We need a towed sonar body for deep seabed survey: side-scan to both sides at 150 kHz, and a 2 to 7 kHz sub-bottom profiler. It trails about 50 m behind a heavy depressor on the ship's cable, at 2 to 4 knots and down to 3,000 m. It also has to know its speed over the ground, heading, attitude, depth and height, and the ship has to be able to locate it. We'd build two a year.

The tether is 14 mm across and ends in a thimble. It brings 375 V DC, 600 W at most, and one fibre. Normal drag is about 1 kN, but allow for a 20 kN snatch from any direction. It should tow within 2 degrees of level. If things go wrong, we must be able to let go of the tether on command, with the tether dead and still pulling up to 20 kN. After that the body has to come up by itself, even with its electronics flooded, and we have to find it at night. It must fit a deck space of 3.7 x 1.15 m, under 1.7 m high. The handling plan assumes 745 kg in air, and the crane is good for a tonne. The lift point has to take four times the weight. Crews will grab it, rope it and nudge the ship's side with the bow at up to 0.5 m/s.

We have a general fabrication and machine shop with welding, sheet work, machining and plastics. There are outside suppliers for castings, mouldings, coatings, circuit boards, cables and subsea instruments.

The designer's answer:

**What the sea and the crane ask**

- Depth: 3,000 m is about 30 MPa on anything that holds air.
- Tow: 1 kN steady, 20 kN in a snatch from any side.
- Lift: my mass sum is about 878 kg (foam 283, frame 226, two housings 115, the rest 254). Four times that is 878 x 9.81 x 4 = 34.5 kN, so I design for 35 kN.
- Two a year pays for no moulds. Shapes must come from stock, plate, bar and routed block.

**1. Foam carries the body; pressure hulls carry only electronics**

One large aluminium hull could hold everything. At 3,000 m it needs a wall of about an eighth of its bore. That makes 36% of its volume metal, or 0.36 x 2.7 = 0.97 kg per litre displaced, against 1.025 kg of seawater. It lifts almost nothing at any size. Syntactic foam of 0.42 g/cm3 lifts 0.6 kg per litre, so 0.67 m3 gives about 405 kg.

The foam sits on top of an open frame, with housings, profiler and ballast below it, so the body rights itself. A single foam piece would weigh about 283 kg. I divide it into four lengths and a split tail; the fore block weighs about 76 kg.

**2. A welded 316 frame takes the main loads past the foam**

The frame is sawn angle, box and flat. It needs no coating that deck work would scrape off; the price is mass. A 780 mm wide rim carries the foam's edge. Twelve M12 studs run through laminate sleeves to the beams, so tightening them doesn't crush the foam.

The lift bail turns in two brackets on folded rails. Four of the studs carry the lift: 35/4 = 8.75 kN each, or 104 MPa on 84 mm2. Four diagonal braces hang bow and stern from the lifting beams.

**3. Two small housings instead of one long one**

Each tube is 6061-T6, 200 mm bore, 250 mm outside and 670 mm long. The weakest section is the 245 mm saddle groove: 2 x 30 x 122.5²/(122.5² - 100²) = 180 MPa at the bore, against a typical yield of 275. One tube of twice the length would weigh about 78 kg with its caps, but empty; each of these weighs about 46. They go in from below on cradles, so the smaller weight matters. One holds power and communications, the other the sonar. Each cap has two O-rings.

**4. The arrays hang on the frame's slanted ribs**

The ribs lean 30 degrees, so the arrays look 30 degrees below the horizontal without wedges. Behind the ceramic lies 4 mm of syntactic foam, a quarter wave: 2,400/(4 x 150,000) = 4.0 mm. Laminate pads and insulating bushes keep the aluminium off the stainless frame.

**5. A cone and a drawn pin hold the tether**

An open hook suits one direction of pull, and this pull comes from any side. It would also be large: the 16 mm hook that holds the drop weight sees 0.86 kN at 4 g. For 20 kN at the same lever and stress it would be about 46 mm thick.

So the tow head is a cone in a socket, crossed by a 20 mm bronze pin in double shear: 20,000/(2 x 200) = 50 MPa on average at the keyway. The cone's half angle is 10 degrees. Its slope of 0.176 exceeds the PTFE film's friction of 0.1, so it frees itself under a side pull. Bare steel at 0.3 would lock. A toggle and a 1/2 in shackle give yaw and pitch.

**6. Drawing the pin under full load**

- Breaking away: the pin rubs on cone and socket, 2 x 0.1 x 20 = 4.0 kN.
- Worst place: once the tip leaves the far side the pin is overhung, and I estimate 6.0 kN.
- Spindle: M10 x 1.5 asks 0.765 N m per kN at a friction of 0.1, so 3.1 and 4.6 N m before seal and key losses.
- Drive: a 42 mm planetary gear motor gives 5 N m at 60 rpm. The drive is rated at 5.2 kN and 7.4 kN peak, and takes 60/1.5 = 40 s at 60 rpm.
- Bearings: a 51101 takes the thrust of drawing the pin; a 6001 guides, and takes the light thrust of shutting.

The motor runs in oil at sea pressure, so its shaft seal holds back no depth. The acoustic release feeds it from its own cells.

**7. A drop weight for the flooded case**

The steel weight is 22 kg, about 19 kg in water. It hangs 3 mm past the hook's centre, so its own load keeps the hook shut. Even with the whole weight on a lever of 32 mm, the seat's radius of 29 plus those 3, opening asks 216 N x 0.032 = 6.9 N m; the bought release gives 25.

**8. Tail and trim are set on deck**

A powered tailplane would need another motor and lead for an angle that is set once. Instead the PVC planes turn 5 degrees each way and are clamped to the fin. They span 776 mm, inside the rim's greatest width. Lead plates at three stations correct heel and pitch.

**Leads**

Moulded 9 mm leads run in clips on the beams: some above, through a 320 x 110 mm channel under the foam, others below. The tether's socket parts at 150 N, and once the tow head is out, nothing else ties the tether to the body. Tether power and fibre divide in an oil-filled splice box behind the port bow fairing.

**How the pieces are made**

- Frame: sawn stock and laser-cut plate, welded. Ribs and rails are folded.
- Foam, fins and planes: routed.
- Tow joint, release and housings: turned and milled. The tube is machined all over.
- Bumper: polyurethane bar, milled. Fairings: ABS sheet, bent hot.
- Bought: instruments, acoustic release, gear motor, bearings, connectors, shackles, tow chain, beacons, anodes, lead plates.

**Order of assembly and service**

1. Weld and proof-load the frame; coat the tow socket.
2. Fit the splice box, then bring the profiler in through the power housing's bay.
3. Build the racks on their caps, close and test the housings, and raise them in.
4. Fit arrays, sensors, drop weight and tow release; connect the leads and test under power.
5. Bolt on the fin, lower the foam middle first, then add rails and bail.
6. Add tailplanes, beacons, fairings and bumper; trim in a basin.

Housings come out downward, with the body on trestles. The profiler can come out only after the power housing.

**Check against the brief**

- Deck space: met. 3,410 mm over the bumper, 1,032 over the handles, 1,350 to the beacon's whip, against 3,700, 1,150 and 1,700.
- Mass of 745 kg: missed, at about 878 kg. It is within the crane's tonne, but the handling plan must use 878. Reaching 745 would take 133/1.6 = 83 kg out of the frame, with 0.6 kg of foam saved for each. Where the frame can spare it has still to be worked out, and the model below doesn't have it: can the plan take 878?
- 3,000 m: to be tested. The tubes hold by the sum above; caps, seals and foam need a pressure test too.
- 600 W: met. Profiler 240 W and other loads about 94 W make 334 W. The converter would have to waste 600 - 334 = 266 W to break the limit.
- Four times the weight: to be tested. I estimate 190 MPa in the bail against a yield of 205, a thin margin. Rod of 30 mm instead of 28 would bring it to about 190 x (28/30)³ = 154 MPa, but isn't in the model yet.
- 20 kN snatch: to be tested. The tow struts reach an estimated 180 MPa. Beyond about 35 degrees to either side the tether bears on the tow cheeks. Their plate edges could cut it, so 0.6 m of 13 mm chain goes between shackle and thimble, with a second shackle at the thimble. It reaches past the bumper's end, 460 mm from the middle. An edge halves what a chain may carry, so it must be rated for 2 x 20 = 40 kN. The tether's lead runs slack beside it. The chain needs a larger link at the tow shackle, whose eye is 30 mm across: a plain one leaves only 39 - 13 = 26 mm beside its neighbour. Like the thimble, the chain belongs to the tether and isn't drawn. Letting go must be tested with the chain across the cheeks too.
- Letting go under 20 kN: to be tested. The overhung stretch needs more than the drive's rated pull, though less than its peak. It is up to 46 mm long, or 46/1.5 = 31 s and more: the motor's maker must confirm that overload before release, or a stronger gear motor goes in. The PTFE film must be inspected and renewed.
- Level tow: to be tested; I expect about 1 degree. With the beacons at the bow the tail needs more lead, so 12 of the 19 plates hang under it. This leaves about 0.6 kg m of heel to starboard to even out in the basin. Four plates shifted from starboard to port under the tail give 4 x 1.9 x 0.086 = 0.65 kg m, but the port studs there must then be 80 mm longer.
- Rising when flooded: to be tested. The reserve is small, and the bumper's noses and the beacons' fin take about 0.9 kg of it. It has still to be worked out with both housings full. Where nothing else pulls on the tether's plug, it must also top 150/9.81 = 15.3 kg to part it; if it falls short, the foam must grow or the plug must part more lightly. A free body floats up about 20 degrees nose high once the weight is gone.
- Found at night: to be tested. A strobe and a radio beacon have their own cells, and stand at the bow on a PVC fin that is bonded 80 mm deep into the nose block. On the tail fin, at 20 degrees nose high, the strobe's tip would lie 3.0 x sin 20 - 0.6 x cos 20 = 0.46 m below the top of the nose, under water. At the bow it stands 0.44 x cos 20 - 0.06 x sin 20 = 0.39 m above it, so strobe and whip leave the water before the foam does. But a tether that pulls up and well aft can catch them there, and a snatch would break them off. Launch and recovery must keep it ahead of them, and after such a snatch both must be tried before the next dive. If the tether is let go on that same dive, the body may come up dark, so this stays open: the beacons need a guard that sheds the tether.
- Sonar, navigation and positioning: to be tested. The arrays, profiler, Doppler log, motion and depth sensors, altimeter and positioning responder are aboard.
- Grabbing and roping: to be tested. Four handles and four rings are welded to the frame.
- Bow knocks: to be tested. A plain 70 mm bumper would stand only 2 mm ahead of the tow cheeks and 6 mm ahead of the toggle, and they would share a square blow. So the bumper has two noses 120 mm deep, 52 mm ahead of the cheeks, and between them a gap in which the shackle can swing up. They must take the blow alone: 878/2 x 0.5² = 110 J on the crane, and more afloat, with the water in the frame. Even if the polyurethane is as soft as 5 MPa, one nose squeezed by 50 mm takes about 330 x 70 x 120 x 5/2 x (50/120)² / 1,000 = 1,200 J. A squeeze test must show its true stiffness, and that the rim bears the push.
- On deck, the drop weight hangs 12 mm off the ground and must be jacked up before its hook is shut.

design.py (build123d, millimetres) builds the pieces and their assembly, and ends with product, the parts list, where each made piece names the folder of its shop programs. Its other words: bodies: what moves as one, the first standing still; joins: how the copies of a body hold; joints: a tree, each at 0 in the pose drawn; stops: copies that meet at the end of a range; couples: gears, screws, belts and cables; followers: pushed along until they touch; cables: drawn only; order: each copy with the way it comes from, and how far; show: about six seconds of the product at work; stands: false if it is held, hung or bolted down; carries: the load of its use; yearly: how many are made in a year; spec: the ratings, loads, sizes and flows of such a product; drives: what moves each axis. Part 1 of 6:

FILE: design.py
"""Acoustic deep-tow vehicle for 3,000 m: syntactic foam on an open stainless frame, with side-scan arrays and a sub-bottom profiler.

x is to port, y aft from the front of the rim, z up from the runners.
"""
from collections import namedtuple
from functools import cache
from math import asin, cos, degrees, hypot, radians, sin, sqrt, tan

from build123d import *


SIDES = (1, -1)  # port, starboard
UP, DOWN, PORT, STARBOARD, AFT, AHEAD = (0, 0, 1), (0, 0, -1), (1, 0, 0), (-1, 0, 0), (0, 1, 0), (0, -1, 0)
LOW, HIGH = (Align.CENTER, Align.CENTER, Align.MIN), (Align.CENTER, Align.CENTER, Align.MAX)

# ---------------------------------------------------------------- frame
Section = namedtuple("Section", "kind w h wall")
RIM = Section("angle", 70, 70, 6)
POST = Section("angle", 50, 75, 6)
FLOOR = Section("angle", 60, 40, 5)
RUNNER = Section("box", 60, 40, 3)
BEAM = Section("box", 50, 50, 3)
CHEEK = Section("angle", 50, 100, 6)
BRACE, CRADLE, STRUT = Section("rect", 25, 10, 0), Section("rect", 40, 10, 0), Section("rect", 30, 10, 0)
TUBE_R, FLOOD_D = 4, 10
BEAM_SLEEVE, STRINGER_SLEEVE, WELD_GAP = (20, 14), (20, 12), 0.2  # outside and bore; welded through a box section, so that a bolt doesn't crush it
HALF_W, RIM_Z, KINK_Y, STERN_Y, TAPER = 390, 370, 2520, 3290, 10.5
DECK_Z, BEAM_Z, FLOOR_Z = RIM_Z + RIM.wall, RIM_Z - BEAM.h, RUNNER.h
QUARTER_L = (STERN_Y - KINK_Y) / cos(radians(TAPER))
STERN_X = HALF_W - QUARTER_L * sin(radians(TAPER))
POST_X, KNEE_Z, SLANT = 376, 150, 30
POST_L, KNEE_L = RIM_Z - KNEE_Z, (KNEE_Z - FLOOR_Z) / cos(radians(SLANT))
FOOT_X = POST_X - KNEE_L * sin(radians(SLANT))
RUNNER_X, FLOOR_L = FOOT_X - RUNNER.w / 2, 2 * (FOOT_X - RUNNER.w)
RIB_YS, RIB_W, RIB_T, RIB_R, RIB_FOOT = (800, 1580, 2230), 75, 8, 12, 58
DECK_BEAM_L, BOW_BEAM_L, TAIL_BEAM_L, FIN_BEAM_Y, STRINGER_X = 730, 660, 630, 2550, 200
STAY_ANGLE, BRACE_ANGLE = 45, 33.5
BRACE_L = (BEAM_Z + BEAM.h / 2 - FLOOR_Z) / sin(radians(BRACE_ANGLE))
PLATE_T = 6
LOOP_D, HANDLE_R, HANDLE_LEG, HANDLE_YS, HANDLE_Z = 20, 108, 8, (360, 2310), 392
RING_R, RING_LEG, RING_Y, RING_Z = 88, 40, 40, 256
AFT_RING_D, AFT_RING_R, AFT_RING_LEG, AFT_RING_Y, AFT_RING_Z = 16, 45, 85, 2485, 315
RIM_BOLT_AT, RIM_BOLT_Z = 380, 410  # from the kink; the deck's earth lead is bolted on here

# ---------------------------------------------------------------- foam
FOAM_X, SHOULDER_R, CROWN_R, SPRING_Z = 380, 220, 600, 530
CORE_X, CORE_R = FOAM_X - SHOULDER_R, CROWN_R - SHOULDER_R
CROWN_ANGLE = degrees(asin(CORE_X / CORE_R))
CROWN_CENTRE_Z = SPRING_Z - CORE_R * cos(radians(CROWN_ANGLE))
CROWN_Z = CROWN_CENTRE_Z + CROWN_R
NOSE_R = 300  # in plan
NOSE_Y, SEAM_YS, TAIL_Y, SEAM_GAP = 15, (545, 1325, 1860, 2500), 3280, 3
BLOCK_ENDS = list(zip([NOSE_Y] + [y + SEAM_GAP / 2 for y in SEAM_YS], [y - SEAM_GAP / 2 for y in SEAM_YS] + [TAIL_Y]))
TAIL_SHRINK, TAIL_APEX_Z = 0.625, 570
LIFT_Y, FLAT_Z, FLAT_L, COVE_R = 1605, 740, 910, 12
CHANNEL_W, CHANNEL_H, CHANNEL_Y, CHANNEL_R = 320, 110, 260, 12  # way for the leads
REBATE_X, REBATE_H = 130, 230  # room for the fin's cheeks, and so large that the stern needs little lead
STUD_X, NOSE_STUD_Y, FORE_STUD_Y, AFT_STUD_Y, STUD_SEAT_Z = 195, 300, 730, 2410, 728
TAIL_STUD_X, TAIL_STUD_Y, TAIL_SEAT_Z = 150, 2850, 698
RAIL_STUD_PITCH, STUD_FOOT_Z, STUD_WELL_D = 790, 300, 55
RAIL_STUD_YS = (LIFT_Y - RAIL_STUD_PITCH / 2, LIFT_Y + RAIL_STUD_PITCH / 2)
DECK_BEAM_YS = (FORE_STUD_Y, *RAIL_STUD_YS, AFT_STUD_Y, FIN_BEAM_Y)
STRINGER_L = RAIL_STUD_PITCH - BEAM.w
SLEEVE_D, SLEEVE_BORE, BOND_GAP = 22, 14, 0.2
RAIL_STUD_FIT = 12.5  # in rail and sleeve, so that the studs hold the rails' ends apart
PEG_D, PEG_L, PEG_HOLE = 20, 60, 21  # two pegs locate the middle block, which the rails hold down
STAY_L = (BEAM_Z - RUNNER.h / 2) / sin(radians(STAY_ANGLE))
RUNNER_L = TAIL_STUD_Y - STAY_L * cos(radians(STAY_ANGLE))

# ---------------------------------------------------------------- nose transducer
NOSE_TILT, SEAT_DEPTH = 45, 19
FLANGE_D, FLANGE_T, FLANGE_BORE, FLANGE_PITCH, FLANGE_CHAMFER = 170, 15, 61, 96, 2
HEAD_D, HEAD_L, HEAD_COLLAR_D, HEAD_COLLAR_T, HEAD_PCD = 60, 40, 88, 8, 78
HEAD_WELL_D, HEAD_WELL_DEPTH, NOSE_LEAD_D, INSERT_D, INSERT_L = 64, 45, 30, 12, 20

# ---------------------------------------------------------------- bumper, side bars, fairings
BUMPER, BUMPER_R, RETURN_L, BUMPER_WELL_D, BUMPER_GRIP = 70, 8, 215, 28, 32
BUMPER_L, BUMPER_Z = 2 * (HALF_W + BUMPER), RIM_Z + BUMPER / 2
BUMPER_NOSE_L, BUMPER_NOSE_DEPTH = 330, 120  # one at each end, well ahead of tow cheeks and toggle
BUMPER_XS, RETURN_YS = (-355, -175, 175, 355), (50, RETURN_L - 50)
SHEATH_Y, SHEATH_Z, SHEATH_L, SHEATH_R, SHEATH_T, SHEATH_LEG = 1345, 404, 1500, 30, 3, 20
END_BLOCK_L, END_BLOCK_PITCH, END_BLOCK_GAP = 40, 1440, 0.2
END_BLOCK_SCREW, END_BLOCK_GRIP, END_BLOCK_NOTCH, END_BLOCK_SLIT = (11, 19), 12, (24, 13, 5), 14  # under the sheath
SHEATH_GAP = 2  # keeps the aluminium off the stainless rim
LIMITER = (6.2, 9, END_BLOCK_GRIP)  # a steel sleeve takes each screw's pull off the plastic
STREAMER_D, STREAMER_END_D, STREAMER_OUT, SHEATH_SCREW_OUT = 44, 20, 23.5, 9
PANEL_T, PANEL_TOP_Z, MID_PANEL_Z, AFT_PANEL_Z, AFT_PANEL_Y, PANEL_GAP = 4, 368, 152, 200, 2443, 2
PANEL_SCREW_Y, PANEL_SCREW_ZS, PANEL_LEAD, PANEL_LEAD_D, PANEL_SLIT = 19, (172, 222, 340), (2150, 325), 16, 10
PANEL_SLOT = (14, 9)  # under each washer, for the welded ribs' scatter and the plastic's growth
FAIRING_Y, FAIRING_R, FAIRING_Z, FAIRING_EDGE_X = 112, 300, 126, 10
FAIRING_NOTCH_Z, FAIRING_NOTCH_ANGLE = 254, 12  # round the tow bracket, so far into the sweep
STRAP_T, STRAP_ZS, STRAP_SCREW_X, STRAP_SCREW_ZS = 12, (FAIRING_Z, 364), 28, (150, 215)
STRAP_WAIST, STRAP_WAIST_ZS, STRAP_DRAIN_D = 84, (150, 258), 30
TETHER_SOCKET, TETHER_FLANGE, TETHER_SCREW, TETHER_BOOT = (-45, 66), (54, 8), 19, 45  # so low that a cast-off tether's tail runs over the floor bar and draws its plug straight

# ---------------------------------------------------------------- lift
RAIL_X, RAIL_LEG, RAIL_T, RAIL_R, RAIL_L, RAIL_BEVEL, RAIL_CLIP = 155, 80, 12, 12, 890, (35, 50), (35, 25)
BRACKET_T, BRACKET_L, BRACKET_TOP_L, BRACKET_ZS, BRACKET_R = 15, 270, 110, (748, 795, 832), 10
BRACKET_SCREW_Y, TIE_Y, BRACKET_SCREW_Z = 112, 56, 778
TIE_D, TIE_L = 20, 2 * (RAIL_X - BRACKET_T)  # the inner screws go on into two tie bars
BAIL_Z, SHAFT_D, SHAFT_FLAT, SHAFT_FLAT_L, JOURNAL_D, JOURNAL_L = 797, 45, 13, 62, 25, 14
SHAFT_L = TIE_L - 1
BOW_D, BOW_FOOT_X, BOW_R = 28, 114, 42
RUNNING_PLAY, JOURNAL_PLAY = 0.08, 0.3  # the bail's shaft draws a little when its bow is welded on
TEST_WEIGHT, FRONT_WEIGHT_Y, REAR_WEIGHT_Y, WEIGHT_LAP = (270, 108, 90), 1454, 1728, 12

# ---------------------------------------------------------------- tow bracket, under the bumper
TOW_GAP, TOW_CHEEK_T, TOW_CHEEK_Y, TOW_CHEEK_FOOT_YS, TOW_CHEEK_Z = 156, 10, -68, (-55, -35), 215
TOW_CHEEK_X = TOW_GAP / 2 + TOW_CHEEK_T
TOW_PLATE_Y, TOW_PLATE_Z, TOW_PLATE_T, TOW_DRAIN = -57, 238, 12, (58, -22)
BOW_WEB_Y, BOW_WEB_END_H, HALVING_Z = 50, 30, 304
STRUT_Y, STRUT_Z, STRUT_ANGLE = 150, 350, 58

# ---------------------------------------------------------------- tow joint, between the cheeks
TOW_Y, TOW_Z = 10, 316
TOW_SOCKET_D, CONE_Y, CONE_D, CONE_ANGLE, CONE_L, CONE_PLAY, CONE_LEAD_IN = 76, 48, 60, 10, 62, 0.2, 2
CLEVIS_D, CLEVIS_FLATS, CLEVIS_GAP, CLEVIS_BACK, CLEVIS_L, CLEVIS_NOSE = 100, 88, 49, 12, 66, (54, 12)
Bush = namedtuple("Bush", "bore d length flange")
BUSH_LIP_T, YAW_BUSH, YAW_PLAY, YAW_END_PLAY = 2, Bush(30, 34, 18, 42), 0.2, 1
Circlip = namedtuple("Circlip", "d t groove groove_w back lug lug_w gap hole")
YAW_CIRCLIP, SPINDLE_CIRCLIP = Circlip(30, 1.5, 28.6, 1.6, 3.5, 5, 4, 4.2, 2), Circlip(12, 1, 11.5, 1.1, 1.8, 3.3, 3.4, 3.3, 1.7)  # DIN 471
YAW_PIN_L, YAW_PIN_HEAD, YAW_PIN_GRIP, YAW_PIN_CHAMFER, YAW_PIN_SEAT_L, YAW_PIN_PRESS = 94, (36, 4), CLEVIS_FLATS + 0.3, 1, 17, 0.03
TOW_T, TOW_HOLE, TOW_BUSH_D, TOW_BUSH_L, TOW_BUSH_PRESS = 19, 16, 20, 20.6, 0.04  # the bush stands out of its eye, and takes the thrust too
TOGGLE_PITCH, TOGGLE_W, TOGGLE_FLAT, TOGGLE_CORNER_R, EYE_R, WEB_ANGLE, LEAD_IN = 55, 50, 24, 12, 19, 10, 0.5
TOGGLE_H = CLEVIS_GAP - 2 * BUSH_LIP_T - YAW_END_PLAY
SHACKLE_D, SHACKLE_GAP, SHACKLE_W, SHACKLE_LEG, SHACKLE_EYE_D = 12.7, 21, 47, 39, 30  # 1/2 in dee shackle; it takes the end link of the tether's chain
SHACKLE_PIN_D, SHACKLE_PIN_PITCH, SHACKLE_PIN_SINK = 15.9, 2.31, 3.5  # 5/8-11 UNC

# ---------------------------------------------------------------- tow release; its Z runs to port from the cone's axis
CAST_OFF_Y, CAST_OFF = 88, 60
PIN_HOLE, PIN_PLAY, PIN_WAY_D, PIN_TIP, PIN_L, PIN_NUT_L = 20, 0.2, 20.5, 34, 82, 15
PULLER_THREAD, PULLER_PITCH, PULLER_THREAD_L = 12, 1, 10  # in the pin's tip, for the rod that draws it back on to the spindle's thread
KEY_Z, KEY_SCREW, KEY_DOG, KEYWAY_W, KEYWAY_DEPTH = -42, (8, 8), (5.5, 2), 5.7, 2.5  # ISO 4028 M8 x 8, with the short dog
BARREL_SEAT_D, BARREL_SEAT_Z, BARREL_NOSE_Z, BARREL_WAY_D = 32, -31, -32, 34
BARREL_FLANGE_D, BARREL_FLANGE_T, BARREL_SCREW_PITCH = 96, 8, 80
SPINDLE_THREAD, SPINDLE_TIP, SPINDLE_RELIEF, SPINDLE_HUB, SPINDLE_END_PLAY = 10, -31, (7.7, 20), (20, 11.5), 0.2
SET_SCREW, SET_SCREW_ANGLES = (6, 6), (0, 120)  # the first bears on the motor shaft's flat
SHAFT_SEAL, SHAFT_SEAL_Z, BEARING, BEARING_RINGS, BEARING_Z = (12, 22, 7), -113, (12, 28, 8), (17.1, 23), -131  # bore, outside, width; the bearing is a 6001
THRUST_BEARING_BORE = 12  # a 51101: bore of the shaft washer
THRUST_BEARING_OD = 26  # outside diameter of the housing washer
THRUST_BEARING_H = 9  # height
THRUST_BEARING_HB = 13  # bore of the housing washer, clear of the shaft
THRUST_BEARING_R = 0.3  # smallest corner radius of the washers
THRUST_BEARING_BALL = 4.762  # ball diameter
THRUST_BEARING_N = 11  # balls
CUP_FLOOR, CUP_BORE, CUP_POCKET = 5, 18.5, (27, 10)
MOTOR_FLANGE_T, MOTOR_FLANGE_BORE, MOTOR_WELL, MOTOR_DOWEL, MOTOR_DOWEL_X = 14, 22, (8, 5), (4, 10), 18.5
OIL_WAY_W, OIL_WAY_DEPTH = 8, 5  # a slot across the motor flange, between its screws
MOTOR_D, GEARBOX_L, MOTOR_L, MOTOR_BOSS, MOTOR_PCD, MOTOR_THREAD_L, MOTOR_TERMINAL = 42, 50, 67, (25, 2.5), 32, 8, (13.8, 6)
MOTOR_SHAFT_D, MOTOR_SHAFT_L, MOTOR_FLAT = 8, 22, (7, 16)
CAN_D, CAN_L, CAN_GAP, CAN_END_T, CAN_BORE, CAN_SEAT_D, CAN_SEAT_L, CAN_THREAD, CAN_PITCH = 56, 212, 1, 13, 43, 50, 15, 48, 1.5
CAN_LAND_L, CAN_RING, CAN_RING_AT, CAN_RELIEF = 12, 44.04, 4.5, (45.7, 3)  # AS568-224
CAN_BELLOWS_AT, CAN_SOCKET_AT = (16, -20), (15, 190)  # radius and angle; both pass aft of the bow post, and are marked out with the can screwed home
FIT_PLAY = 0.2  # of spigots that only guide

# ---------------------------------------------------------------- tail
FIN_T, FIN_TOP_Z, FIN_CORNER_R, FIN_EDGE_R, FIN_SLOT = 30, 1248, 12, 8, 32
FIN_Y = BLOCK_ENDS[4][0]
CHEEK_YS = (FIN_BEAM_Y - BEAM.w / 2, STERN_Y - RIM.w)
CHEEK_L, CHEEK_Y = CHEEK_YS[1] - CHEEK_YS[0], sum(CHEEK_YS) / 2
FIN_BOLTS = [(dy, z) for dy in (-280, 0, 280) for z in (402, 450)]
SPAR_Y, SPAR_Z, SPAR_D, TRIM = 2700, 1043, 30, 5
CHORD, SPAR_AT, SPAN, FOIL_T, TRAILING_T = 695, 205, 370, 0.068, 3
TIP_WELL_D, TIP_WELL_DEPTH, TIP_WASHER_D, TIP_WASHER_T, END_PLAY = 38, 17, 37, 6, 0.5  # the halves grow so much in the sun
BUSH_FLANGE_D, BUSH_FLANGE_T, BUSH_D, BUSH_L, BUSH_PLAY = 70, 3, 40, 14, 0.1
ROOT_X = FIN_T / 2 + BUSH_FLANGE_T
SPAR_L = 2 * (ROOT_X + SPAN - TIP_WELL_DEPTH + END_PLAY)
TRIM_PIN_D, TRIM_PIN_L, TRIM_ARM = 12, 160, 200
TRIM_PIN_DEPTH = TRIM_PIN_L / 2 - ROOT_X + END_PLAY
LINK_W, LINK_T, LINK_ANGLE = 32, 2.5, 18  # the clamp bolt stands so far round below the pin
LINK_PITCH = 2 * TRIM_ARM * sin(radians(LINK_ANGLE / 2))
CLAMP_L, CLAMP_H, CLAMP_T, CLAMP_PITCH, CLAMP_GAP, PROBE_D = 86, 38, 22, 64, 1, 40
CLAMP_FOOT_PITCH, CLAMP_FOOT_GRIP, CLAMP_WELL_D = 22, 11, 11
BEACON_Y, BEACON_Z, BEACON_L, BEACON_CLAMP_ZS, MAST_D = 300, 800, 430, (840, 960), 25  # at the bow, which floats highest
BEACON_FIN_L, BEACON_FIN_H, BEACON_FIN_Z = 120, 280, 705  # its foot stands 80 deep in the nose block
MAST_COLLAR, STROBE_COLLAR_Z, RADIO_COLLAR_Z = (34, 20), 345, 325

# ---------------------------------------------------------------- side-scan arrays
ARRAY_Y = (RIB_YS[0] + RIB_YS[1]) / 2
ARRAY_L, ARRAY_BODY_L, ARRAY_W, ARRAY_EAR_T, ARRAY_DEPTH = 776, 690, 100, 12, 47
ARRAY_FOOT_Y, ARRAY_BOLT_PITCH, DOWEL_D, DOWEL_PRESS = 20, 56, 8, 0.02
DOWEL_SLOT = (11, DOWEL_D + 0.1, 3.5)  # the dowels set the angle; along the array they leave room for the welded ribs
ARRAY_FOOT = ARRAY_Y - RIB_YS[0] - ARRAY_FOOT_Y
PAD_T, ARRAY_PAD_W, ARRAY_BOLT_HOLE, ARRAY_DOWEL_L = 2, 34, 16, 20  # pads, bushes and dowels of glass-epoxy keep aluminium off the stainless frame
ARRAY_BUSH, LOG_BUSH = Bush(10.3, 13, ARRAY_EAR_T - 0.5, 30), Bush(8.3, 11, PLATE_T - 0.5, 24)  # under large washers, 15 kN and 10 kN give their flanges 30 MPa; they bear 350
ARRAY_ANODE_X, ARRAY_BLEED_X, SMALL_ANODE = -200, 85, (40, 12, 6)
FRONT_CAVITY, REAR_CAVITY, CAVITY_R, FEED_X, FEED_D = (620, 66, 26), (200, 60, 22), 9, 85, 8
ROWS, ROW_PITCH, ROW_L, CERAMIC_T = 11, 5, 600, 12
BACKING_T, BACKING_HOLE = 4, 5  # a quarter wave at 150 kHz and 2,400 m/s
ARRAY_LID, ARRAY_PORT_X, BELLOWS_D, BELLOWS_L = (240, 96, 12), 40, 32, 60
ARRAY_LID_SCREWS = [(x, y) for x in (-111, -37, 37, 111) for y in (-39, 39)]
GASKET_T, GASKET_FITTED = 2, 1.7

# ---------------------------------------------------------------- pressure housings
HOUSING_Z, HOUSING_L, HOUSING_BORE, HOUSING_D = 175, 670, 200, 250
POWER_Y, SONAR_Y, SADDLE_PITCH = 1025, 2090, 490
SEAT_D, SEAT_W = 245, 40.5  # each saddle lies in a groove of the tube, which keeps it from sliding
SEAL_D, SEAL_L, SEAL_LEAD_IN = 202, 22, (0.8, 2.5)  # H8/f7
CAP_T, SPIGOT_L, SPIGOT_PLAY, CAP_PCD, CAP_SCREWS, JACK_THREAD_L = 42, 18, 0.08, 235, 6, 18
CORD, GROOVE_W, RADIAL_RING, FACE_RING, FACE_GROOVE_DEPTH, RADIAL_GROOVE_AT = 3.53, 4.8, 196.44, 209.14, 2.75, 7  # AS568-265 and -267
Shell = namedtuple("Shell", "stud pitch flats barrel sleeve")
SHELL, HYBRID = Shell(12.7, 1.27, 22, 20, 27), Shell(19.05, 1.59, 32, 30, 38)  # bulkhead connectors, 1/2-20 UNF and 3/4-16 UNF
CAP_PORTS = [(60, 25), (25, 60), (-25, 60), (-60, 25), (-60, -25), (-25, -60), (25, -60), (60, -25)]
VENT_D, VENT_PITCH, VENT_DEPTH, VENT_BORE = 12, 1.5, 16, 8  # M12 x 1.5 vacuum port, with a reamed bore for the plug's inner O-ring
CAP_ANODE_Y, LEAK_PROBE, LEAK_PROBE_Y = -92, (20, 10, 3), -88
PORT_THREAD_L, PLUG_SEAT, PLUG_END = 25, 10, 75
SADDLE_W, SADDLE_T, SADDLE_GAP, SADDLE_BOLT_X, HOOP_T, HOOP_EAR, HOOP_FILLET = 340, 40, 1, 150, 12, 30, 9
SADDLE_YS = [y + k * SADDLE_PITCH / 2 for y in (POWER_Y, SONAR_Y) for k in (-1, 1)]
CRADLE_Z, CRADLE_L, CRADLE_LUG_L = FLOOR_Z - FLOOR.wall, 490, 56  # each housing comes out downward, on its two cradles
CRADLE_BOLT_X = (FLOOR_L - CRADLE_LUG_L) / 2
TRAY_W, TRAY_L, TRAY_T, TRAY_TAB, TRAY_SETBACK, TRAY_SCREW, TRAY_FLANGE = 170, 610, 4, (100, 35), 10, (18, 22), 22
TRAY_WINDOW, TRAY_WINDOW_Y = (130, 30), 55
DISC_D, DISC_T, DISC_RETURN_D, DISC_RETURN_Y = 198.5, 15, 44, -68
FAN_W, FAN_T, FAN_BORE, FAN_PITCH, FAN_Y = 60, 15, 56, 50, 50
EARTH_Y, TAG_T, TAG_L, TAG_BARREL = 25, 0.8, 14, 4

# ---------------------------------------------------------------- boards and modules
BOARD_T, BOARD_HOLE, BOARD_R, BOARD_INSET = 1.6, 3.2, 3, 6
CARD, BACKPLANE, POWER_BOARD, ARRAY_BOARD = (100, 120), (130, 400), (130, 150), (140, 54)
BACKPLANE_Y, BAY_YS, HOST_POST_Y, POWER_BOARD_Y = 290, (0, 135), -131, 165  # bays and post are measured from the backplane's middle
BOARD_RISE, CARD_RISE, ARRAY_BOARD_RISE = 10, 15, 5
Module = namedtuple("Module", "w l h y side")
COMPUTER, DISK = Module(104, 112, 50, 170, -1), Module(80, 110, 14, 425, -1)
CONVERTER, AMPLIFIER = Module(104, 120, 45, 165, -1), Module(120, 220, 50, 410, -1)
MULTIPLEXER, SWITCH = Module(110, 130, 32, 330, 1), Module(110, 130, 32, 490, 1)
MODULE_BASE_T = 4.5
HEADER_Y, HEADER_XS, HEADER_H = 120, (-52.5, -22.5, 22.5, 52.5, 37.5, 7.5, -7.5, -37.5), 6  # one header for each port of the cap, measured on the tray
CARD_HEADER_X, CARD_HEADER_YS, HOST_HEADER, CASE_HEADER_Y = 60, (0, -38, 38), (-57, -110), -192  # on the backplane
INLET_AT, OUTLET_XS, OUTLET_Y = (-22.5, -62), (-30, 30, -46), 66  # on the power board
ARRAY_HEADER_X, ROW_HEADER_X, HEADER_PEG_D, HEADER_PEG_OUT = 8, 62, 3, 1.4  # on the array board; the transmitting row's two headers stand on pegs
LEAK_HEADER_XS, TRIGGER_HEADER = (37.5, 7.5), (54, 48)  # on power board and backplane; on the power board
TX_HEADER_XS, TX_HEADER_Y, TX_HEADER_H = (18, -18), -53, 10  # on the transmitter

# ---------------------------------------------------------------- instruments
PROJECTOR_Y, MOUNT_PITCH, MOUNT_D, MOUNT_H, MOUNT_STUD = 390, 310, 50, 30, 20
PROJECTOR_PLATE, PROJECTOR_D, PROJECTOR_FLANGE_D, PROJECTOR_PCD, PROJECTOR_NOTCH = (350, 360), 220, 280, 254, (80, 200)
PROJECTOR_Z = FLOOR_Z + MOUNT_H + PLATE_T
MOUNT_YS = (PROJECTOR_Y - MOUNT_PITCH / 2, PROJECTOR_Y + MOUNT_PITCH / 2)
BALLAST_Y, BALLAST_X, BALLAST, BALLAST_PITCH = 2520, 165, (160, 60, 20), 100  # a station on each side of the ballast bar sets the heel
TAIL_BALLAST_X, TAIL_BALLAST_AT = 43, 280  # from the cheeks' middle; a station under each sets the pitch
BALLAST_COUNTS = (7, 6, 6)  # trim weights to port and under the cheeks: with so many, lift and weight balance about the pitch pin, and it tows within 1 deg of level at 2 to 4 knots
BALLAST_STUD_OUT, BALLAST_STUD_L, TAIL_BALLAST_STUD_L = 20, 180, 160
ANODE_AT, ANODE_D, ANODE_T = BRACE_L - 150, 60, 20
LOG_Y, LOG_PLATE_W, LOG_SCREW, LOG_WINDOW_D = (FIN_BEAM_Y + TAIL_STUD_Y) / 2, 220, (80, 35), 90
SHELF, MOTION_BASE, MOTION_SCREW, MOTION_DOWEL, MOTION_Y = (120, 190), (110, 12), 44, 30, 1410
SHELF_X, SHELF_Y = FLOOR_L / 2 - SHELF[0] / 2, SADDLE_YS[1] + FLOOR.w / 2 + SHELF[1] / 2
HANGER, HANGER_Y, HANGER_CLAMP_Z, PROBE_Z, PROBE_L = (90, 170), 1565, 170, 65, 140
SPLICE_X, SPLICE_Y, SPLICE_Z = 264, 570, 230  # its lid looks to port, behind the bow fairing
SPLICE_BOX, SPLICE_WALL, SPLICE_FLOOR, SPLICE_LID_T, SPLICE_PORT_Z = (160, 200, 80), 22, 12, 15, 42
SPLICE_PLATE_YS, SPLICE_WINDOW, SPLICE_PORT_X, OIL_PORT_X = (460, 750), (110, 150), 28, 42
SPLICE_LID_SCREWS = [(x, y) for x in (-69, 69) for y in (-89, -30, 30, 89)] + [(x, y) for x in (-23, 23) for y in (-89, 89)]
SPLICE_FEET = [(x, y) for x in (-69, 69) for y in (-60, 60)]
NIPPLE_STUD, NIPPLE_L, NIPPLE_BORE, BLEED_AT, BLEED_SEAL, OIL_SEAL = 20, 22, 5, (-53, 0), (6.7, 11, 1), (10.7, 16, 1.5)
TERMINAL_PITCH, COMPENSATOR_X, COMPENSATOR_L, COMPENSATOR_D, COMPENSATOR_PITCH = 80, 120, 150, 60, 180
DROP_WEIGHT, DROP_Y, DROP_TOP_Z, DROP_LOOP_D, DROP_LOOP_R = (80, 200, 180), 1512, 192, 10, 17  # let go on deck, it falls 12
HOOK_Z, HOOK_T, HOOK_SEAT_R, HOOK_TIP_ANGLE, HOOK_HEEL = 262, 16, 29, 30, 54
OVER_CENTRE, DROP_PLAY = 3, 3  # the loop hangs so far behind the pivot that its load shuts the hook; opening lifts it by half as much, within its play
HOOK_Y = DROP_Y - OVER_CENTRE
RELEASE_D, RELEASE_FACE, RELEASE_PADS, RELEASE_LUG_T = 90, 56, (150, 350), 10
GUIDE_Y, GUIDE_D, GUIDE_L, GUIDE_HOLE, GUIDE_HOLE_DEPTH = 60, 23, 36, 25, 48
GUIDE_SLEEVE = (8.2, 12, GUIDE_L)  # takes the screw's pull off the plastic pin
GUIDE_POST_YS, GUIDE_POST_D, GUIDE_PLATE_YS, GUIDE_PLATE_T, GUIDE_WINDOW = (-85, -40), 24, (-104, 76), 10, (52, 18)
GUIDE_POST_L = BEAM_Z - DROP_TOP_Z - DROP_PLAY - GUIDE_PLATE_T
DROP_LOOP_LEG = HOOK_Z - HOOK_SEAT_R - (DROP_LOOP_R - DROP_LOOP_D / 2) - DROP_TOP_Z
LEAD_D, CLIP_XS, UNDER_CLIP_X, CLIP_REACH, CLIP_T = 9, (-110, -28, 28), 135, 13, 1.5
RELEASE_CLIP_X = -245  # for the tow release's lead

# ---------------------------------------------------------------- screw sizes
PITCH = {3: 0.5, 4: 0.7, 5: 0.8, 6: 1, 8: 1.25, 10: 1.5, 12: 1.75, 16: 2}
CLEAR = {3: 3.4, 4: 4.5, 5: 5.5, 6: 6.6, 8: 9, 10: 11}
CAP_HEAD = {3: (5.5, 2.5), 4: (7, 3), 5: (8.5, 4), 6: (10, 5), 8: (13, 6), 10: (16, 8)}  # ISO 4762: head, key
BUTTON_HEAD = {4: (7.6, 2.2, 2.5), 6: (10.5, 3.3, 4), 10: (17.5, 5.5, 6)}  # ISO 7380: head, height, key
HEX_HEAD = {6: (10, 4), 10: (16, 6.4)}  # ISO 4017: across flats, height
LOCK_NUT = {8: (13, 6.8, 9.2), 10: (16, 8.4, 11.4), 12: (18, 10.8, 14.4), 16: (24, 14.8, 19.6)}  # ISO 7040, full height: across flats, hexagon, overall
WASHER = {6: (6.4, 12, 1.6), 8: (8.4, 16, 1.6), 10: (10.5, 20, 2), 12: (13, 24, 2.5), 16: (17, 30, 3)}  # ISO 7089
LARGE_WASHER = {6: (6.4, 18, 1.6), 8: (8.4, 24, 2), 10: (10.5, 30, 2.5), 12: (13, 37, 3)}  # ISO 7093
SPRING_WASHER = {8: (8.4, 18, 2), 10: (10.5, 23, 2.5)}  # DIN 6796, drawn pressed flat
TOOTHED_WASHER, SPOT_FACE_D = {5: (5.3, 10, 0.6), 6: (6.4, 11, 0.7)}, 12  # DIN 6798 A, drawn without its teeth


# ================================================================ helpers
def place(x=0, y=0, z=0, way=UP, across=None):
    """A location whose z axis points the given way."""
    return Plane(origin=(x, y, z), z_dir=way, x_dir=across).location


def corners(dx, dy):
    return [(sx * dx, sy * dy) for sx in SIDES for sy in SIDES]


def bolt_circle(pcd, count, start=0):
    return [(pcd / 2 * cos(radians(start + 360 * k / count)), pcd / 2 * sin(radians(start + 360 * k / count))) for k in range(count)]


def board_holes(size):
    return corners(size[0] / 2 - BOARD_INSET, size[1] / 2 - BOARD_INSET)


Drilling = namedtuple("Drilling", "at into d depth pitch blind reamed", defaults=(0, False, False))


def plain(at, into, d, depth, blind=False, reamed=False):
    return Drilling(at, into, d, depth, 0, blind, reamed)


def tapped(at, into, d, depth, blind=False, pitch=None):
    return Drilling(at, into, d, depth, pitch or PITCH[d], blind)


def spot_faces(holes, d):
    """Bare seats for toothed washers, which bond an anodised piece to its screws, and so to the bare threads of the next."""
    return [plain(hole.at, hole.into, SPOT_FACE_D, TOOTHED_WASHER[d][2], blind=True) for hole in holes]


def core_of(hole):
    """Diameter and depth of the drill; a blind thread is drilled three pitches deeper."""
    return (round(hole.d - hole.pitch, 1) if hole.pitch else hole.d), hole.depth + 3 * hole.pitch * hole.blind


def drill(holes):
    """Takes these holes out of the part being built."""
    for hole in holes:
        with Locations(place(*hole.at, way=hole.into)):
            Cylinder(hole.d / 2, hole.depth, align=LOW, mode=Mode.SUBTRACT)
            if hole.pitch and hole.blind:
                d, depth = core_of(hole)
                Cylinder(d / 2, depth, align=LOW, mode=Mode.SUBTRACT)


def turned(profile):
    """Adds the solid that a closed (radius, z) profile gives about Z."""
    with BuildSketch(Plane.XZ) as half:
        Polygon(*profile, align=None)
    revolve(half.sketch, axis=Axis.Z)


def hollow_round(outside, bore, length):
    with BuildPart() as tube:
        Cylinder(outside / 2, length, align=LOW)
        Cylinder(bore / 2, length, align=LOW, mode=Mode.SUBTRACT)
    return tube.part


def hexagon(across_flats, z0, z1, mode=Mode.ADD):
    with BuildSketch(Plane.XY.offset(z0)) as outline:
        RegularPolygon(across_flats / 2, 6, major_radius=False)
    extrude(outline.sketch, amount=z1 - z0, dir=UP, mode=mode)


# ================================================================ frame: sawn sections along X, with mitres in plan
Bar = namedtuple("Bar", "section length start end holes bevels", defaults=(0, 0, (), (0, 0)))


def sawn(bar):
    s = bar.section
    with BuildPart() as piece:
        with BuildSketch(Plane.YZ.offset(-s.w)):
            if s.kind == "angle":
                Polygon((0, 0), (s.w, 0), (s.w, s.wall), (s.wall, s.wall), (s.wall, s.h), (0, s.h), align=None)
            elif s.kind == "rect":
                Rectangle(s.w, s.h)
            else:
                RectangleRounded(s.w, s.h, TUBE_R)
                RectangleRounded(s.w - 2 * s.wall, s.h - 2 * s.wall, TUBE_R - s.wall, mode=Mode.SUBTRACT)
        extrude(amount=bar.length + 2 * s.w)
        split(bisect_by=Plane(origin=(0, 0, 0), z_dir=(1, -tan(radians(bar.start)), -tan(radians(bar.bevels[0])))), keep=Keep.TOP)
        split(bisect_by=Plane(origin=(bar.length, 0, 0), z_dir=(1, -tan(radians(bar.end)), -tan(radians(bar.bevels[1])))), keep=Keep.BOTTOM)
        drill(bar.holes)
    return piece.part


def side_rim_holes(along):
    """Threads for a bumper return and a side bar; along gives the place on the bar for a y."""
    dy, dz = END_BLOCK_SCREW
    return ([tapped((along(y), 0, BUMPER / 2), AFT, 6, RIM.wall) for y in RETURN_YS]
            + [tapped((along(SHEATH_Y + y + d), 0, SHEATH_Z + dz - RIM_Z), AFT, 6, RIM.wall) for y, d in corners(END_BLOCK_PITCH / 2, dy)])


def beam_holes(length, stud_x):
    return [plain((length / 2 + s * stud_x, 0, BEAM.h / 2), DOWN, BEAM_SLEEVE[0] + WELD_GAP, BEAM.h) for s in SIDES]


def floor_holes(length, xs):
    return [plain((length / 2 + x, FLOOR.w / 2, 0), UP, CLEAR[10], FLOOR.wall) for x in xs]


def clip_holes(xs, face, length=DECK_BEAM_L):
    """Threads for lead clips on a deck beam's top (1) or underside (-1)."""
    return [tapped((length / 2 + x + CLIP_REACH, 0, face * BEAM.h / 2), (0, 0, -face), 3, BEAM.wall) for x in xs]


BOW_RIM = Bar(RIM, 2 * HALF_W, 45, -45, [tapped((HALF_W + x, 0, BUMPER / 2), AFT, 6, RIM.wall) for x in BUMPER_XS])
PORT_RIM = Bar(RIM, KINK_Y, 45, -TAPER / 2, side_rim_holes(lambda y: y))
STARBOARD_RIM = Bar(RIM, KINK_Y, TAPER / 2, -45, side_rim_holes(lambda y: KINK_Y - y))
PORT_QUARTER = Bar(RIM, QUARTER_L, TAPER / 2, TAPER / 2 - 45, [tapped((RIM_BOLT_AT, 0, RIM_BOLT_Z - RIM_Z), AFT, 10, RIM.wall)])
STARBOARD_QUARTER = Bar(RIM, QUARTER_L, 45 - TAPER / 2, -TAPER / 2, [tapped((QUARTER_L - RIM_BOLT_AT, 0, RIM_BOLT_Z - RIM_Z), AFT, 10, RIM.wall)])
STERN_RIM = Bar(RIM, 2 * STERN_X, 45 - TAPER / 2, TAPER / 2 - 45)
LEFT_POST, RIGHT_POST = Bar(POST, POST_L, 0, -SLANT / 2), Bar(POST, POST_L, SLANT / 2, 0)
LEFT_KNEE, RIGHT_KNEE = Bar(POST, KNEE_L, SLANT / 2, SLANT), Bar(POST, KNEE_L, -SLANT, -SLANT / 2)
ON_EDGE = Section("box", RUNNER.h, RUNNER.w, RUNNER.wall)  # runners and stays are mitred in side view
RUNNER_BAR = Bar(ON_EDGE, RUNNER_L, 0, -STAY_ANGLE / 2)
STAY_BAR = Bar(ON_EDGE, STAY_L, STAY_ANGLE / 2, STAY_ANGLE - 90, [plain((STAY_L - RUNNER.w, -RUNNER.h / 2, 0), AFT, FLOOD_D, RUNNER.h)])
FLOOR_BAR = Bar(FLOOR, FLOOR_L, holes=floor_holes(FLOOR_L, [s * SADDLE_BOLT_X for s in SIDES]))
BALLAST_BAR = Bar(FLOOR, FLOOR_L, holes=floor_holes(FLOOR_L, [x + dx for x, dx in corners(BALLAST_X, BALLAST_PITCH / 2)]))
CRADLE_LUG = Bar(FLOOR, CRADLE_LUG_L, holes=floor_holes(CRADLE_LUG_L, [0]))
CRADLE_BAR = Bar(CRADLE, CRADLE_L, holes=[plain((CRADLE_L / 2 + s * x, 0, CRADLE.h / 2), DOWN, CLEAR[10], CRADLE.h) for s in SIDES for x in (SADDLE_BOLT_X, CRADLE_BOLT_X)])
BRACE_BAR = Bar(BRACE, BRACE_L, BRACE_ANGLE - 90, BRACE_ANGLE, [plain((ANODE_AT, 0, BRACE.h / 2), DOWN, CLEAR[10], BRACE.h)])
BOW_BRACE_FOOT = FORE_STUD_Y - BEAM.w / 2 - BRACE_L * cos(radians(BRACE_ANGLE))  # behind the bow fairings
STARBOARD_BOW_BRACE = Bar(BRACE, BRACE_L, BRACE_ANGLE - 90, BRACE_ANGLE)
PORT_BOW_BRACE = Bar(BRACE, (SPLICE_PLATE_YS[0] - BOW_BRACE_FOOT) / cos(radians(BRACE_ANGLE)), BRACE_ANGLE - 90, BRACE_ANGLE)
BOW_FLOOR_BAR = Bar(FLOOR, FLOOR_L)
STRAP_Y, BOW_BEAM_FRONT = FAIRING_Y + PANEL_T, NOSE_STUD_Y - BEAM.w / 2
TOW_STRUT = Bar(STRUT, (BOW_BEAM_FRONT - STRUT_Y) / cos(radians(STRUT_ANGLE)), STRUT_ANGLE - 90, STRUT_ANGLE)
DECK_BEAM = Bar(BEAM, DECK_BEAM_L, holes=beam_holes(DECK_BEAM_L, STUD_X) + clip_holes(CLIP_XS, 1) + clip_holes([UNDER_CLIP_X, -UNDER_CLIP_X, RELEASE_CLIP_X], -1))
BOW_BEAM = Bar(BEAM, BOW_BEAM_L, holes=beam_holes(BOW_BEAM_L, STUD_X) + clip_holes([RELEASE_CLIP_X], -1, BOW_BEAM_L))
TAIL_BEAM = Bar(BEAM, TAIL_BEAM_L, holes=beam_holes(TAIL_BEAM_L, TAIL_STUD_X))
STRINGER = Bar(BEAM, STRINGER_L, holes=[plain((STRINGER_L / 2 + HOOK_Y + y - LIFT_Y, -BEAM.w / 2, 0), AFT, STRINGER_SLEEVE[0] + WELD_GAP, BEAM.w) for y in RELEASE_PADS]
               + [plain((BEAM.w, -BEAM.w / 2, 0), AFT, FLOOD_D, BEAM.w)])
FIN_CHEEK = Bar(CHEEK, CHEEK_L, holes=[plain((CHEEK_L / 2 + dy, 0, z - RIM_Z), AFT, CLEAR[10], CHEEK.wall) for dy, z in FIN_BOLTS]
                + [plain((CHEEK_L / 2 + at + dy, TAIL_BALLAST_X - FIN_T / 2, 0), UP, CLEAR[10], CHEEK.wall) for at, dy in corners(TAIL_BALLAST_AT, BALLAST_PITCH / 2)])


def make_bow_rim():
    return sawn(BOW_RIM)


def make_port_rim():
    return sawn(PORT_RIM)


def make_starboard_rim():
    return sawn(STARBOARD_RIM)


def make_port_quarter():
    return sawn(PORT_QUARTER)


def make_starboard_quarter():
    return sawn(STARBOARD_QUARTER)


def make_stern_rim():
    return sawn(STERN_RIM)


def make_beam_sleeve():
    return hollow_round(*BEAM_SLEEVE, BEAM.h)


def make_stringer_sleeve():
    return hollow_round(*STRINGER_SLEEVE, BEAM.w)


def make_left_post():
    return sawn(LEFT_POST)

def make_right_post():
    return sawn(RIGHT_POST)


def make_left_knee():
    return sawn(LEFT_KNEE)


def make_right_knee():
    return sawn(RIGHT_KNEE)


def make_runner():
    return sawn(RUNNER_BAR)


def make_stay():
    return sawn(STAY_BAR)


def make_brace():
    """Four of these hang bow and stern from the lifting beams; at four times the weight in air no member of the frame carries over 130 MPa."""
    return sawn(BRACE_BAR)


def make_starboard_bow_brace():
    """From the runner to the first deck beam; it takes a steep snatch of the tether off the rim."""
    return sawn(STARBOARD_BOW_BRACE)


def make_port_bow_brace():
    """It ends on the edge of the splice plate, which carries its load on to the deck beam."""
    return sawn(PORT_BOW_BRACE)


def make_cradle():
    return sawn(CRADLE_BAR)


def make_cradle_lug():
    return sawn(CRADLE_LUG)


def make_floor_bar():
    return sawn(FLOOR_BAR)


def make_ballast_bar():
    return sawn(BALLAST_BAR)


def make_tow_strut():
    """Two lead the tow's pull from the cheeks to the ends of the bow beam, past the rim; 20 kN at any angle gives them 180 MPa at most."""
    return sawn(TOW_STRUT)


def make_bow_floor_bar():
    return sawn(BOW_FLOOR_BAR)


def make_deck_beam():
    return sawn(DECK_BEAM)


def make_bow_beam():
    return sawn(BOW_BEAM)


def make_tail_beam():
    return sawn(TAIL_BEAM)


def make_stringer():
    return sawn(STRINGER)


def make_fin_cheek():
    """The two are welded on with a gauge of the fin's thickness between them."""
    return sawn(FIN_CHEEK)


def on_slant(y, down):
    """A point on a rib's slanted outer face, so far down from its middle; the rib's origin is its knee."""
    s = KNEE_L / 2 + down
    return (-s * sin(radians(SLANT)), y, -s * cos(radians(SLANT)))


SLANT_IN = (-cos(radians(SLANT)), 0, sin(radians(SLANT)))
RIB_HOLES = ([tapped((0, s * PANEL_SCREW_Y, z - KNEE_Z), STARBOARD, 6, RIB_T) for s in SIDES for z in PANEL_SCREW_ZS]
             + [plain(on_slant(y, down), SLANT_IN, CLEAR[10], RIB_T) for y, down in corners(ARRAY_FOOT_Y, ARRAY_BOLT_PITCH / 2)]
             + [plain(on_slant(s * ARRAY_FOOT_Y, 0), SLANT_IN, DOWEL_D - DOWEL_PRESS, RIB_T, reamed=True) for s in SIDES])


def make_rib():
    """Post, slanted leg and foot in one strip; it carries panels and arrays."""
    foot_x, foot_z = FOOT_X - POST_X, FLOOR_Z - KNEE_Z
    outer = [(0, POST_L), (0, 0), (foot_x, foot_z), (foot_x - RIB_FOOT, foot_z)]
    inner = [(-RIB_T, POST_L), (-RIB_T, RIB_T * tan(radians(SLANT / 2))), (foot_x - RIB_T * tan(radians(45 - SLANT / 2)), foot_z + RIB_T), (foot_x - RIB_FOOT, foot_z + RIB_T)]
    with BuildPart() as rib:
        with BuildSketch(Plane.XZ):
            with BuildLine():
                FilletPolyline(*outer, radius=RIB_R + RIB_T)
                FilletPolyline(*inner, radius=RIB_R)
                Line(outer[0], inner[0])
                Line(outer[-1], inner[-1])
            make_face()
        extrude(amount=RIB_W / 2, both=True)
        drill(RIB_HOLES)
    return rib.part


def u_bolt(d, radius, leg):
    """Round rod bent to a U in the XY plane; its ends stand on y = 0."""
    with BuildPart() as loop:
        with BuildLine() as path:
            Line((radius, 0), (radius, leg))
            CenterArc((0, leg), radius, 0, 180)
            Line((-radius, leg), (-radius, 0))
        with BuildSketch(Plane(origin=(radius, 0, 0), z_dir=AFT)):
            Circle(d / 2)
        sweep(path=path.line)
    return loop.part


def make_handle():
    return u_bolt(LOOP_D, HANDLE_R, HANDLE_LEG)


def make_ring():
    return u_bolt(LOOP_D, RING_R, RING_LEG)


def make_aft_ring():
    return u_bolt(AFT_RING_D, AFT_RING_R, AFT_RING_LEG)


# ================================================================ frame: plates, flat in XY
TOW_CHEEK_HOLES = [tapped((CAST_OFF_Y, TOW_Z + s * BARREL_SCREW_PITCH / 2, TOW_CHEEK_T), DOWN, 6, TOW_CHEEK_T) for s in SIDES]


def make_tow_cheek():
    """X is aft and Y up. It hangs under bumper and rim, and tapers back to the bow beam. The tow release goes through one cheek, and its pin is put in through the other."""
    with BuildPart() as cheek:
        with BuildSketch():
            Polygon((TOW_CHEEK_Y, RIM_Z), *((y, TOW_CHEEK_Z) for y in TOW_CHEEK_FOOT_YS), (BOW_WEB_Y + PLATE_T, TOW_PLATE_Z), (BOW_BEAM_FRONT, BEAM_Z + TUBE_R), (BOW_BEAM_FRONT, RIM_Z), align=None)
            with Locations((BOW_WEB_Y + PLATE_T / 2, HALVING_Z)):
                Rectangle(PLATE_T + 2 * WELD_GAP, RIM_Z - HALVING_Z, align=(Align.CENTER, Align.MIN), mode=Mode.SUBTRACT)
            with Locations((CAST_OFF_Y, TOW_Z)):
                Circle(BARREL_WAY_D / 2, mode=Mode.SUBTRACT)
        extrude(amount=TOW_CHEEK_T)
        drill(TOW_CHEEK_HOLES)
    return cheek.part


TOW_PLATE_HOLES = [plain((s * TOW_DRAIN[0], TOW_DRAIN[1], TOW_PLATE_T), DOWN, FLOOD_D, TOW_PLATE_T) for s in SIDES]


def make_tow_plate():
    """Ties the cheeks' feet, and guards the tow joint from below."""
    with BuildPart() as plate:
        with BuildSketch():
            with Locations((0, TOW_PLATE_Y)):
                Rectangle(TOW_GAP, BOW_WEB_Y - TOW_PLATE_Y, align=(Align.CENTER, Align.MIN))
        extrude(amount=TOW_PLATE_T)
        drill(TOW_PLATE_HOLES)
    return plate.part


def make_bow_web():
    """X is to port and Y up. Halved into the cheeks, it makes a girder of the rim from post to post; an upright pull of 20 kN gives it 120 MPa."""
    half = [(TOW_CHEEK_X + 2 * PLATE_T, TOW_PLATE_Z), (POST_X - POST.wall, RIM_Z - BOW_WEB_END_H), (POST_X - POST.wall, RIM_Z)]
    with BuildPart() as web:
        with BuildSketch():
            Polygon(*half, *((-x, z) for x, z in half[::-1]), align=None)
            with Locations(*[(s * (TOW_GAP + TOW_CHEEK_T) / 2, HALVING_Z) for s in SIDES]):
                Rectangle(TOW_CHEEK_T + 2 * WELD_GAP, HALVING_Z - TOW_PLATE_Z, align=(Align.CENTER, Align.MAX), mode=Mode.SUBTRACT)
            with Locations((0, TOW_Z)):
                Circle(TOW_SOCKET_D / 2 + WELD_GAP, mode=Mode.SUBTRACT)
        extrude(amount=PLATE_T)
    return web.part


STRAP_HOLES = [*(tapped((s * STRAP_SCREW_X, z, STRAP_T), DOWN, 6, STRAP_T) for s in SIDES for z in STRAP_SCREW_ZS),
               *(plain((TETHER_SOCKET[0] + x, TETHER_SOCKET[1] + z, STRAP_T), DOWN, CLEAR[5], STRAP_T) for x, z in corners(TETHER_SCREW, TETHER_SCREW))]


def make_fairing_strap():
    """Stands between the cheeks, and holds the tow socket's rear end. The tether's socket comes into the tab from behind, so that its lead passes through no hole."""
    tab_w = TOW_GAP + 2 * TETHER_SOCKET[0]
    with BuildPart() as strap:
        with BuildSketch():
            with Locations((0, sum(STRAP_ZS) / 2)):
                RectangleRounded(TOW_GAP, STRAP_ZS[1] - STRAP_ZS[0], 8)
            with Locations((TETHER_SOCKET[0], TETHER_SOCKET[1] - tab_w / 2)):
                RectangleRounded(tab_w, 2 * tab_w, 8, align=(Align.CENTER, Align.MIN))
            with Locations(*[(s * (STRAP_WAIST + TOW_GAP) / 2, sum(STRAP_WAIST_ZS) / 2) for s in SIDES]):
                RectangleRounded(TOW_GAP, STRAP_WAIST_ZS[1] - STRAP_WAIST_ZS[0], 20, mode=Mode.SUBTRACT)
            with Locations(TETHER_SOCKET):
                Circle(HYBRID.barrel / 2 + 0.5, mode=Mode.SUBTRACT)
            with Locations((0, TOW_Z)):
                Circle(STRAP_DRAIN_D / 2, mode=Mode.SUBTRACT)
        extrude(amount=STRAP_T)
        drill(STRAP_HOLES)
    return strap.part


SPLICE_PLATE_HOLES = [tapped((COMPENSATOR_X, s * COMPENSATOR_PITCH / 2, PLATE_T), DOWN, 6, PLATE_T) for s in SIDES]


def make_splice_plate():
    """X is down and Y aft, from the middle of the box; it stands between the port runner and a deck beam."""
    with BuildPart() as plate:
        with BuildSketch():
            with Locations((SPLICE_Z - BEAM_Z, SPLICE_PLATE_YS[0] - SPLICE_Y)):
                RectangleRounded(BEAM_Z - FLOOR_Z, SPLICE_PLATE_YS[1] - SPLICE_PLATE_YS[0], 4, align=Align.MIN)
            RectangleRounded(*SPLICE_WINDOW, 20, mode=Mode.SUBTRACT)
            with Locations(*SPLICE_FEET):
                Circle(CLEAR[6] / 2, mode=Mode.SUBTRACT)
        extrude(amount=PLATE_T)
        drill(SPLICE_PLATE_HOLES)
    return plate.part


def make_log_plate():
    with BuildPart() as plate:
        with BuildSketch():
            RectangleRounded(LOG_PLATE_W, TAIL_STUD_Y - FIN_BEAM_Y, 8)
            Circle(LOG_WINDOW_D / 2, mode=Mode.SUBTRACT)
            with Locations(*corners(*LOG_SCREW)):
                Circle(LOG_BUSH.d / 2 + 0.25, mode=Mode.SUBTRACT)
        extrude(amount=PLATE_T)
    return plate.part


def make_log_pad():
    """Lies between the Doppler log's aluminium case and its plate."""
    with BuildPart() as pad:
        with BuildSketch():
            Circle(LOG_R)
            Circle(LOG_WINDOW_D / 2, mode=Mode.SUBTRACT)
            with Locations(*corners(*LOG_SCREW)):
                Circle(CLEAR[8] / 2, mode=Mode.SUBTRACT)
        extrude(amount=PAD_T)
    return pad.part


def make_ballast_plate():
    """Spreads the two nuts' load over the top of a stack of lead."""
    with BuildPart() as plate:
        with BuildSketch():
            RectangleRounded(*BALLAST[:2], 12)
            with GridLocations(BALLAST_PITCH, 0, 2, 1):
                Circle(CLEAR[10] / 2, mode=Mode.SUBTRACT)
        extrude(amount=PLATE_T)
    return plate.part


SHELF_HOLES = ([tapped((x, y + MOTION_Y - SHELF_Y, PLATE_T), DOWN, 6, PLATE_T) for x, y in corners(MOTION_SCREW, MOTION_SCREW)]
               + [plain((s * MOTION_DOWEL, MOTION_Y - SHELF_Y, PLATE_T), DOWN, DOWEL_D - DOWEL_PRESS, PLATE_T, reamed=True) for s in SIDES])


def make_sensor_shelf():
    with BuildPart() as shelf:
        with BuildSketch():
            RectangleRounded(*SHELF, 4)
        extrude(amount=PLATE_T)
        drill(SHELF_HOLES)
    return shelf.part


def make_sensor_hanger():
    with BuildPart() as hanger:
        with BuildSketch():
            Rectangle(*HANGER, align=(Align.CENTER, Align.MAX))
            with Locations(*[(s * CLAMP_FOOT_PITCH / 2, HANGER_CLAMP_Z - BEAM_Z) for s in SIDES]):
                Circle(CLEAR[6] / 2, mode=Mode.SUBTRACT)
        extrude(amount=PLATE_T)
    return hanger.part


PROJECTOR_PLATE_HOLES = [plain((*p, PLATE_T), DOWN, CLEAR[8], PLATE_T) for p in bolt_circle(PROJECTOR_PCD, 4, 45)]


def make_projector_plate():
    with BuildPart() as plate:
        with BuildSketch():
            RectangleRounded(*PROJECTOR_PLATE, 25)
            Circle(PROJECTOR_D / 2 + 1, mode=Mode.SUBTRACT)
            with PolarLocations((PROJECTOR_FLANGE_D + PROJECTOR_NOTCH[0]) / 2 + 2, 4):
                RectangleRounded(*PROJECTOR_NOTCH, 25, mode=Mode.SUBTRACT)
            with Locations(*corners(SADDLE_BOLT_X, MOUNT_PITCH / 2)):
                Circle(CLEAR[10] / 2, mode=Mode.SUBTRACT)
        extrude(amount=PLATE_T)
        drill(PROJECTOR_PLATE_HOLES)
    return plate.part


# ================================================================ foam, in the vehicle's own coordinates
def shrunk(x, z, scale):
    """A point of the full section on a smaller one in the tail."""
    return x * scale, TAIL_APEX_Z + (z - TAIL_APEX_Z) * scale


def arch(y, scale=1.0):
    """The foam's section at y: upright sides, two shoulders and the crown."""
    side_x, side_z = shrunk(FOAM_X, SPRING_Z, scale)
    blend_x, blend_z = shrunk(CROWN_R * sin(radians(CROWN_ANGLE)), CROWN_CENTRE_Z + CROWN_R * cos(radians(CROWN_ANGLE)), scale)
    with BuildSketch(Plane.XZ.offset(-y)) as section:
        with BuildLine():
            Polyline((-side_x, side_z), (-side_x, DECK_Z), (side_x, DECK_Z), (side_x, side_z))
            RadiusArc((side_x, side_z), (blend_x, blend_z), -SHOULDER_R * scale)
            RadiusArc((blend_x, blend_z), (-blend_x, blend_z), -CROWN_R * scale)
            RadiusArc((-blend_x, blend_z), (-side_x, side_z), -SHOULDER_R * scale)
        make_face()
    return section.sketch


def cut_channel():
    with BuildSketch(Plane.XY.offset(DECK_Z)) as way:
        with Locations((0, CHANNEL_Y)):
            RectangleRounded(CHANNEL_W, TAIL_Y, CHANNEL_R, align=(Align.CENTER, Align.MIN))
    extrude(way.sketch, amount=CHANNEL_H, mode=Mode.SUBTRACT)


def cut_flat():
    """The flat under the rails, which runs out in a ramp at each end."""
    rise = 2 * (CROWN_Z - FLAT_Z)
    y0, y1 = LIFT_Y - FLAT_L / 2, LIFT_Y + FLAT_L / 2
    with BuildSketch(Plane.YZ) as notch:
        Polygon((y0, FLAT_Z), (y1, FLAT_Z), (y1 + rise, FLAT_Z + rise), (y0 - rise, FLAT_Z + rise), align=None)
        fillet(notch.vertices().group_by(Axis.Y)[0], COVE_R)
    extrude(notch.sketch, amount=FOAM_X, both=True, mode=Mode.SUBTRACT)


def cut_stud_ways(studs):
    """For each (x, y, seat): the sleeve's bore, and a well for the nut unless a rail lies there."""
    for x, y, seat in studs:
        drill([plain((x, y, seat), DOWN, SLEEVE_D + BOND_GAP, seat - DECK_Z)])
        if seat != FLAT_Z:
            drill([plain((x, y, seat), UP, STUD_WELL_D, CROWN_Z - seat)])


NOSE_STUDS = [(s * STUD_X, NOSE_STUD_Y, STUD_SEAT_Z) for s in SIDES]
FORE_STUDS = [(s * STUD_X, FORE_STUD_Y, STUD_SEAT_Z) for s in SIDES]
AFT_STUDS = [(s * STUD_X, AFT_STUD_Y, STUD_SEAT_Z) for s in SIDES]
RAIL_STUDS = [(s * STUD_X, y, FLAT_Z) for y in RAIL_STUD_YS for s in SIDES]
TAIL_STUDS = [(s * TAIL_STUD_X, TAIL_STUD_Y, TAIL_SEAT_Z) for s in SIDES]
NOSE_WAY = Vector(0, -cos(radians(NOSE_TILT)), sin(radians(NOSE_TILT)))
NOSE_SEAT = Vector(0, NOSE_Y + SHOULDER_R, CROWN_Z - SHOULDER_R) + NOSE_WAY * (SHOULDER_R - SEAT_DEPTH)
NOSE = place(*NOSE_SEAT, way=NOSE_WAY, across=PORT)
FLANGE_BOLTS = corners(FLANGE_PITCH / 2, FLANGE_PITCH / 2)
NOSE_HOLES = [plain(tuple(NOSE_SEAT - NOSE_WAY * HEAD_WELL_DEPTH), tuple(-NOSE_WAY), NOSE_LEAD_D, 290),
              *(plain(tuple((NOSE * Pos(*p)).position), tuple(-NOSE_WAY), INSERT_D + BOND_GAP, INSERT_L, blind=True) for p in FLANGE_BOLTS)]
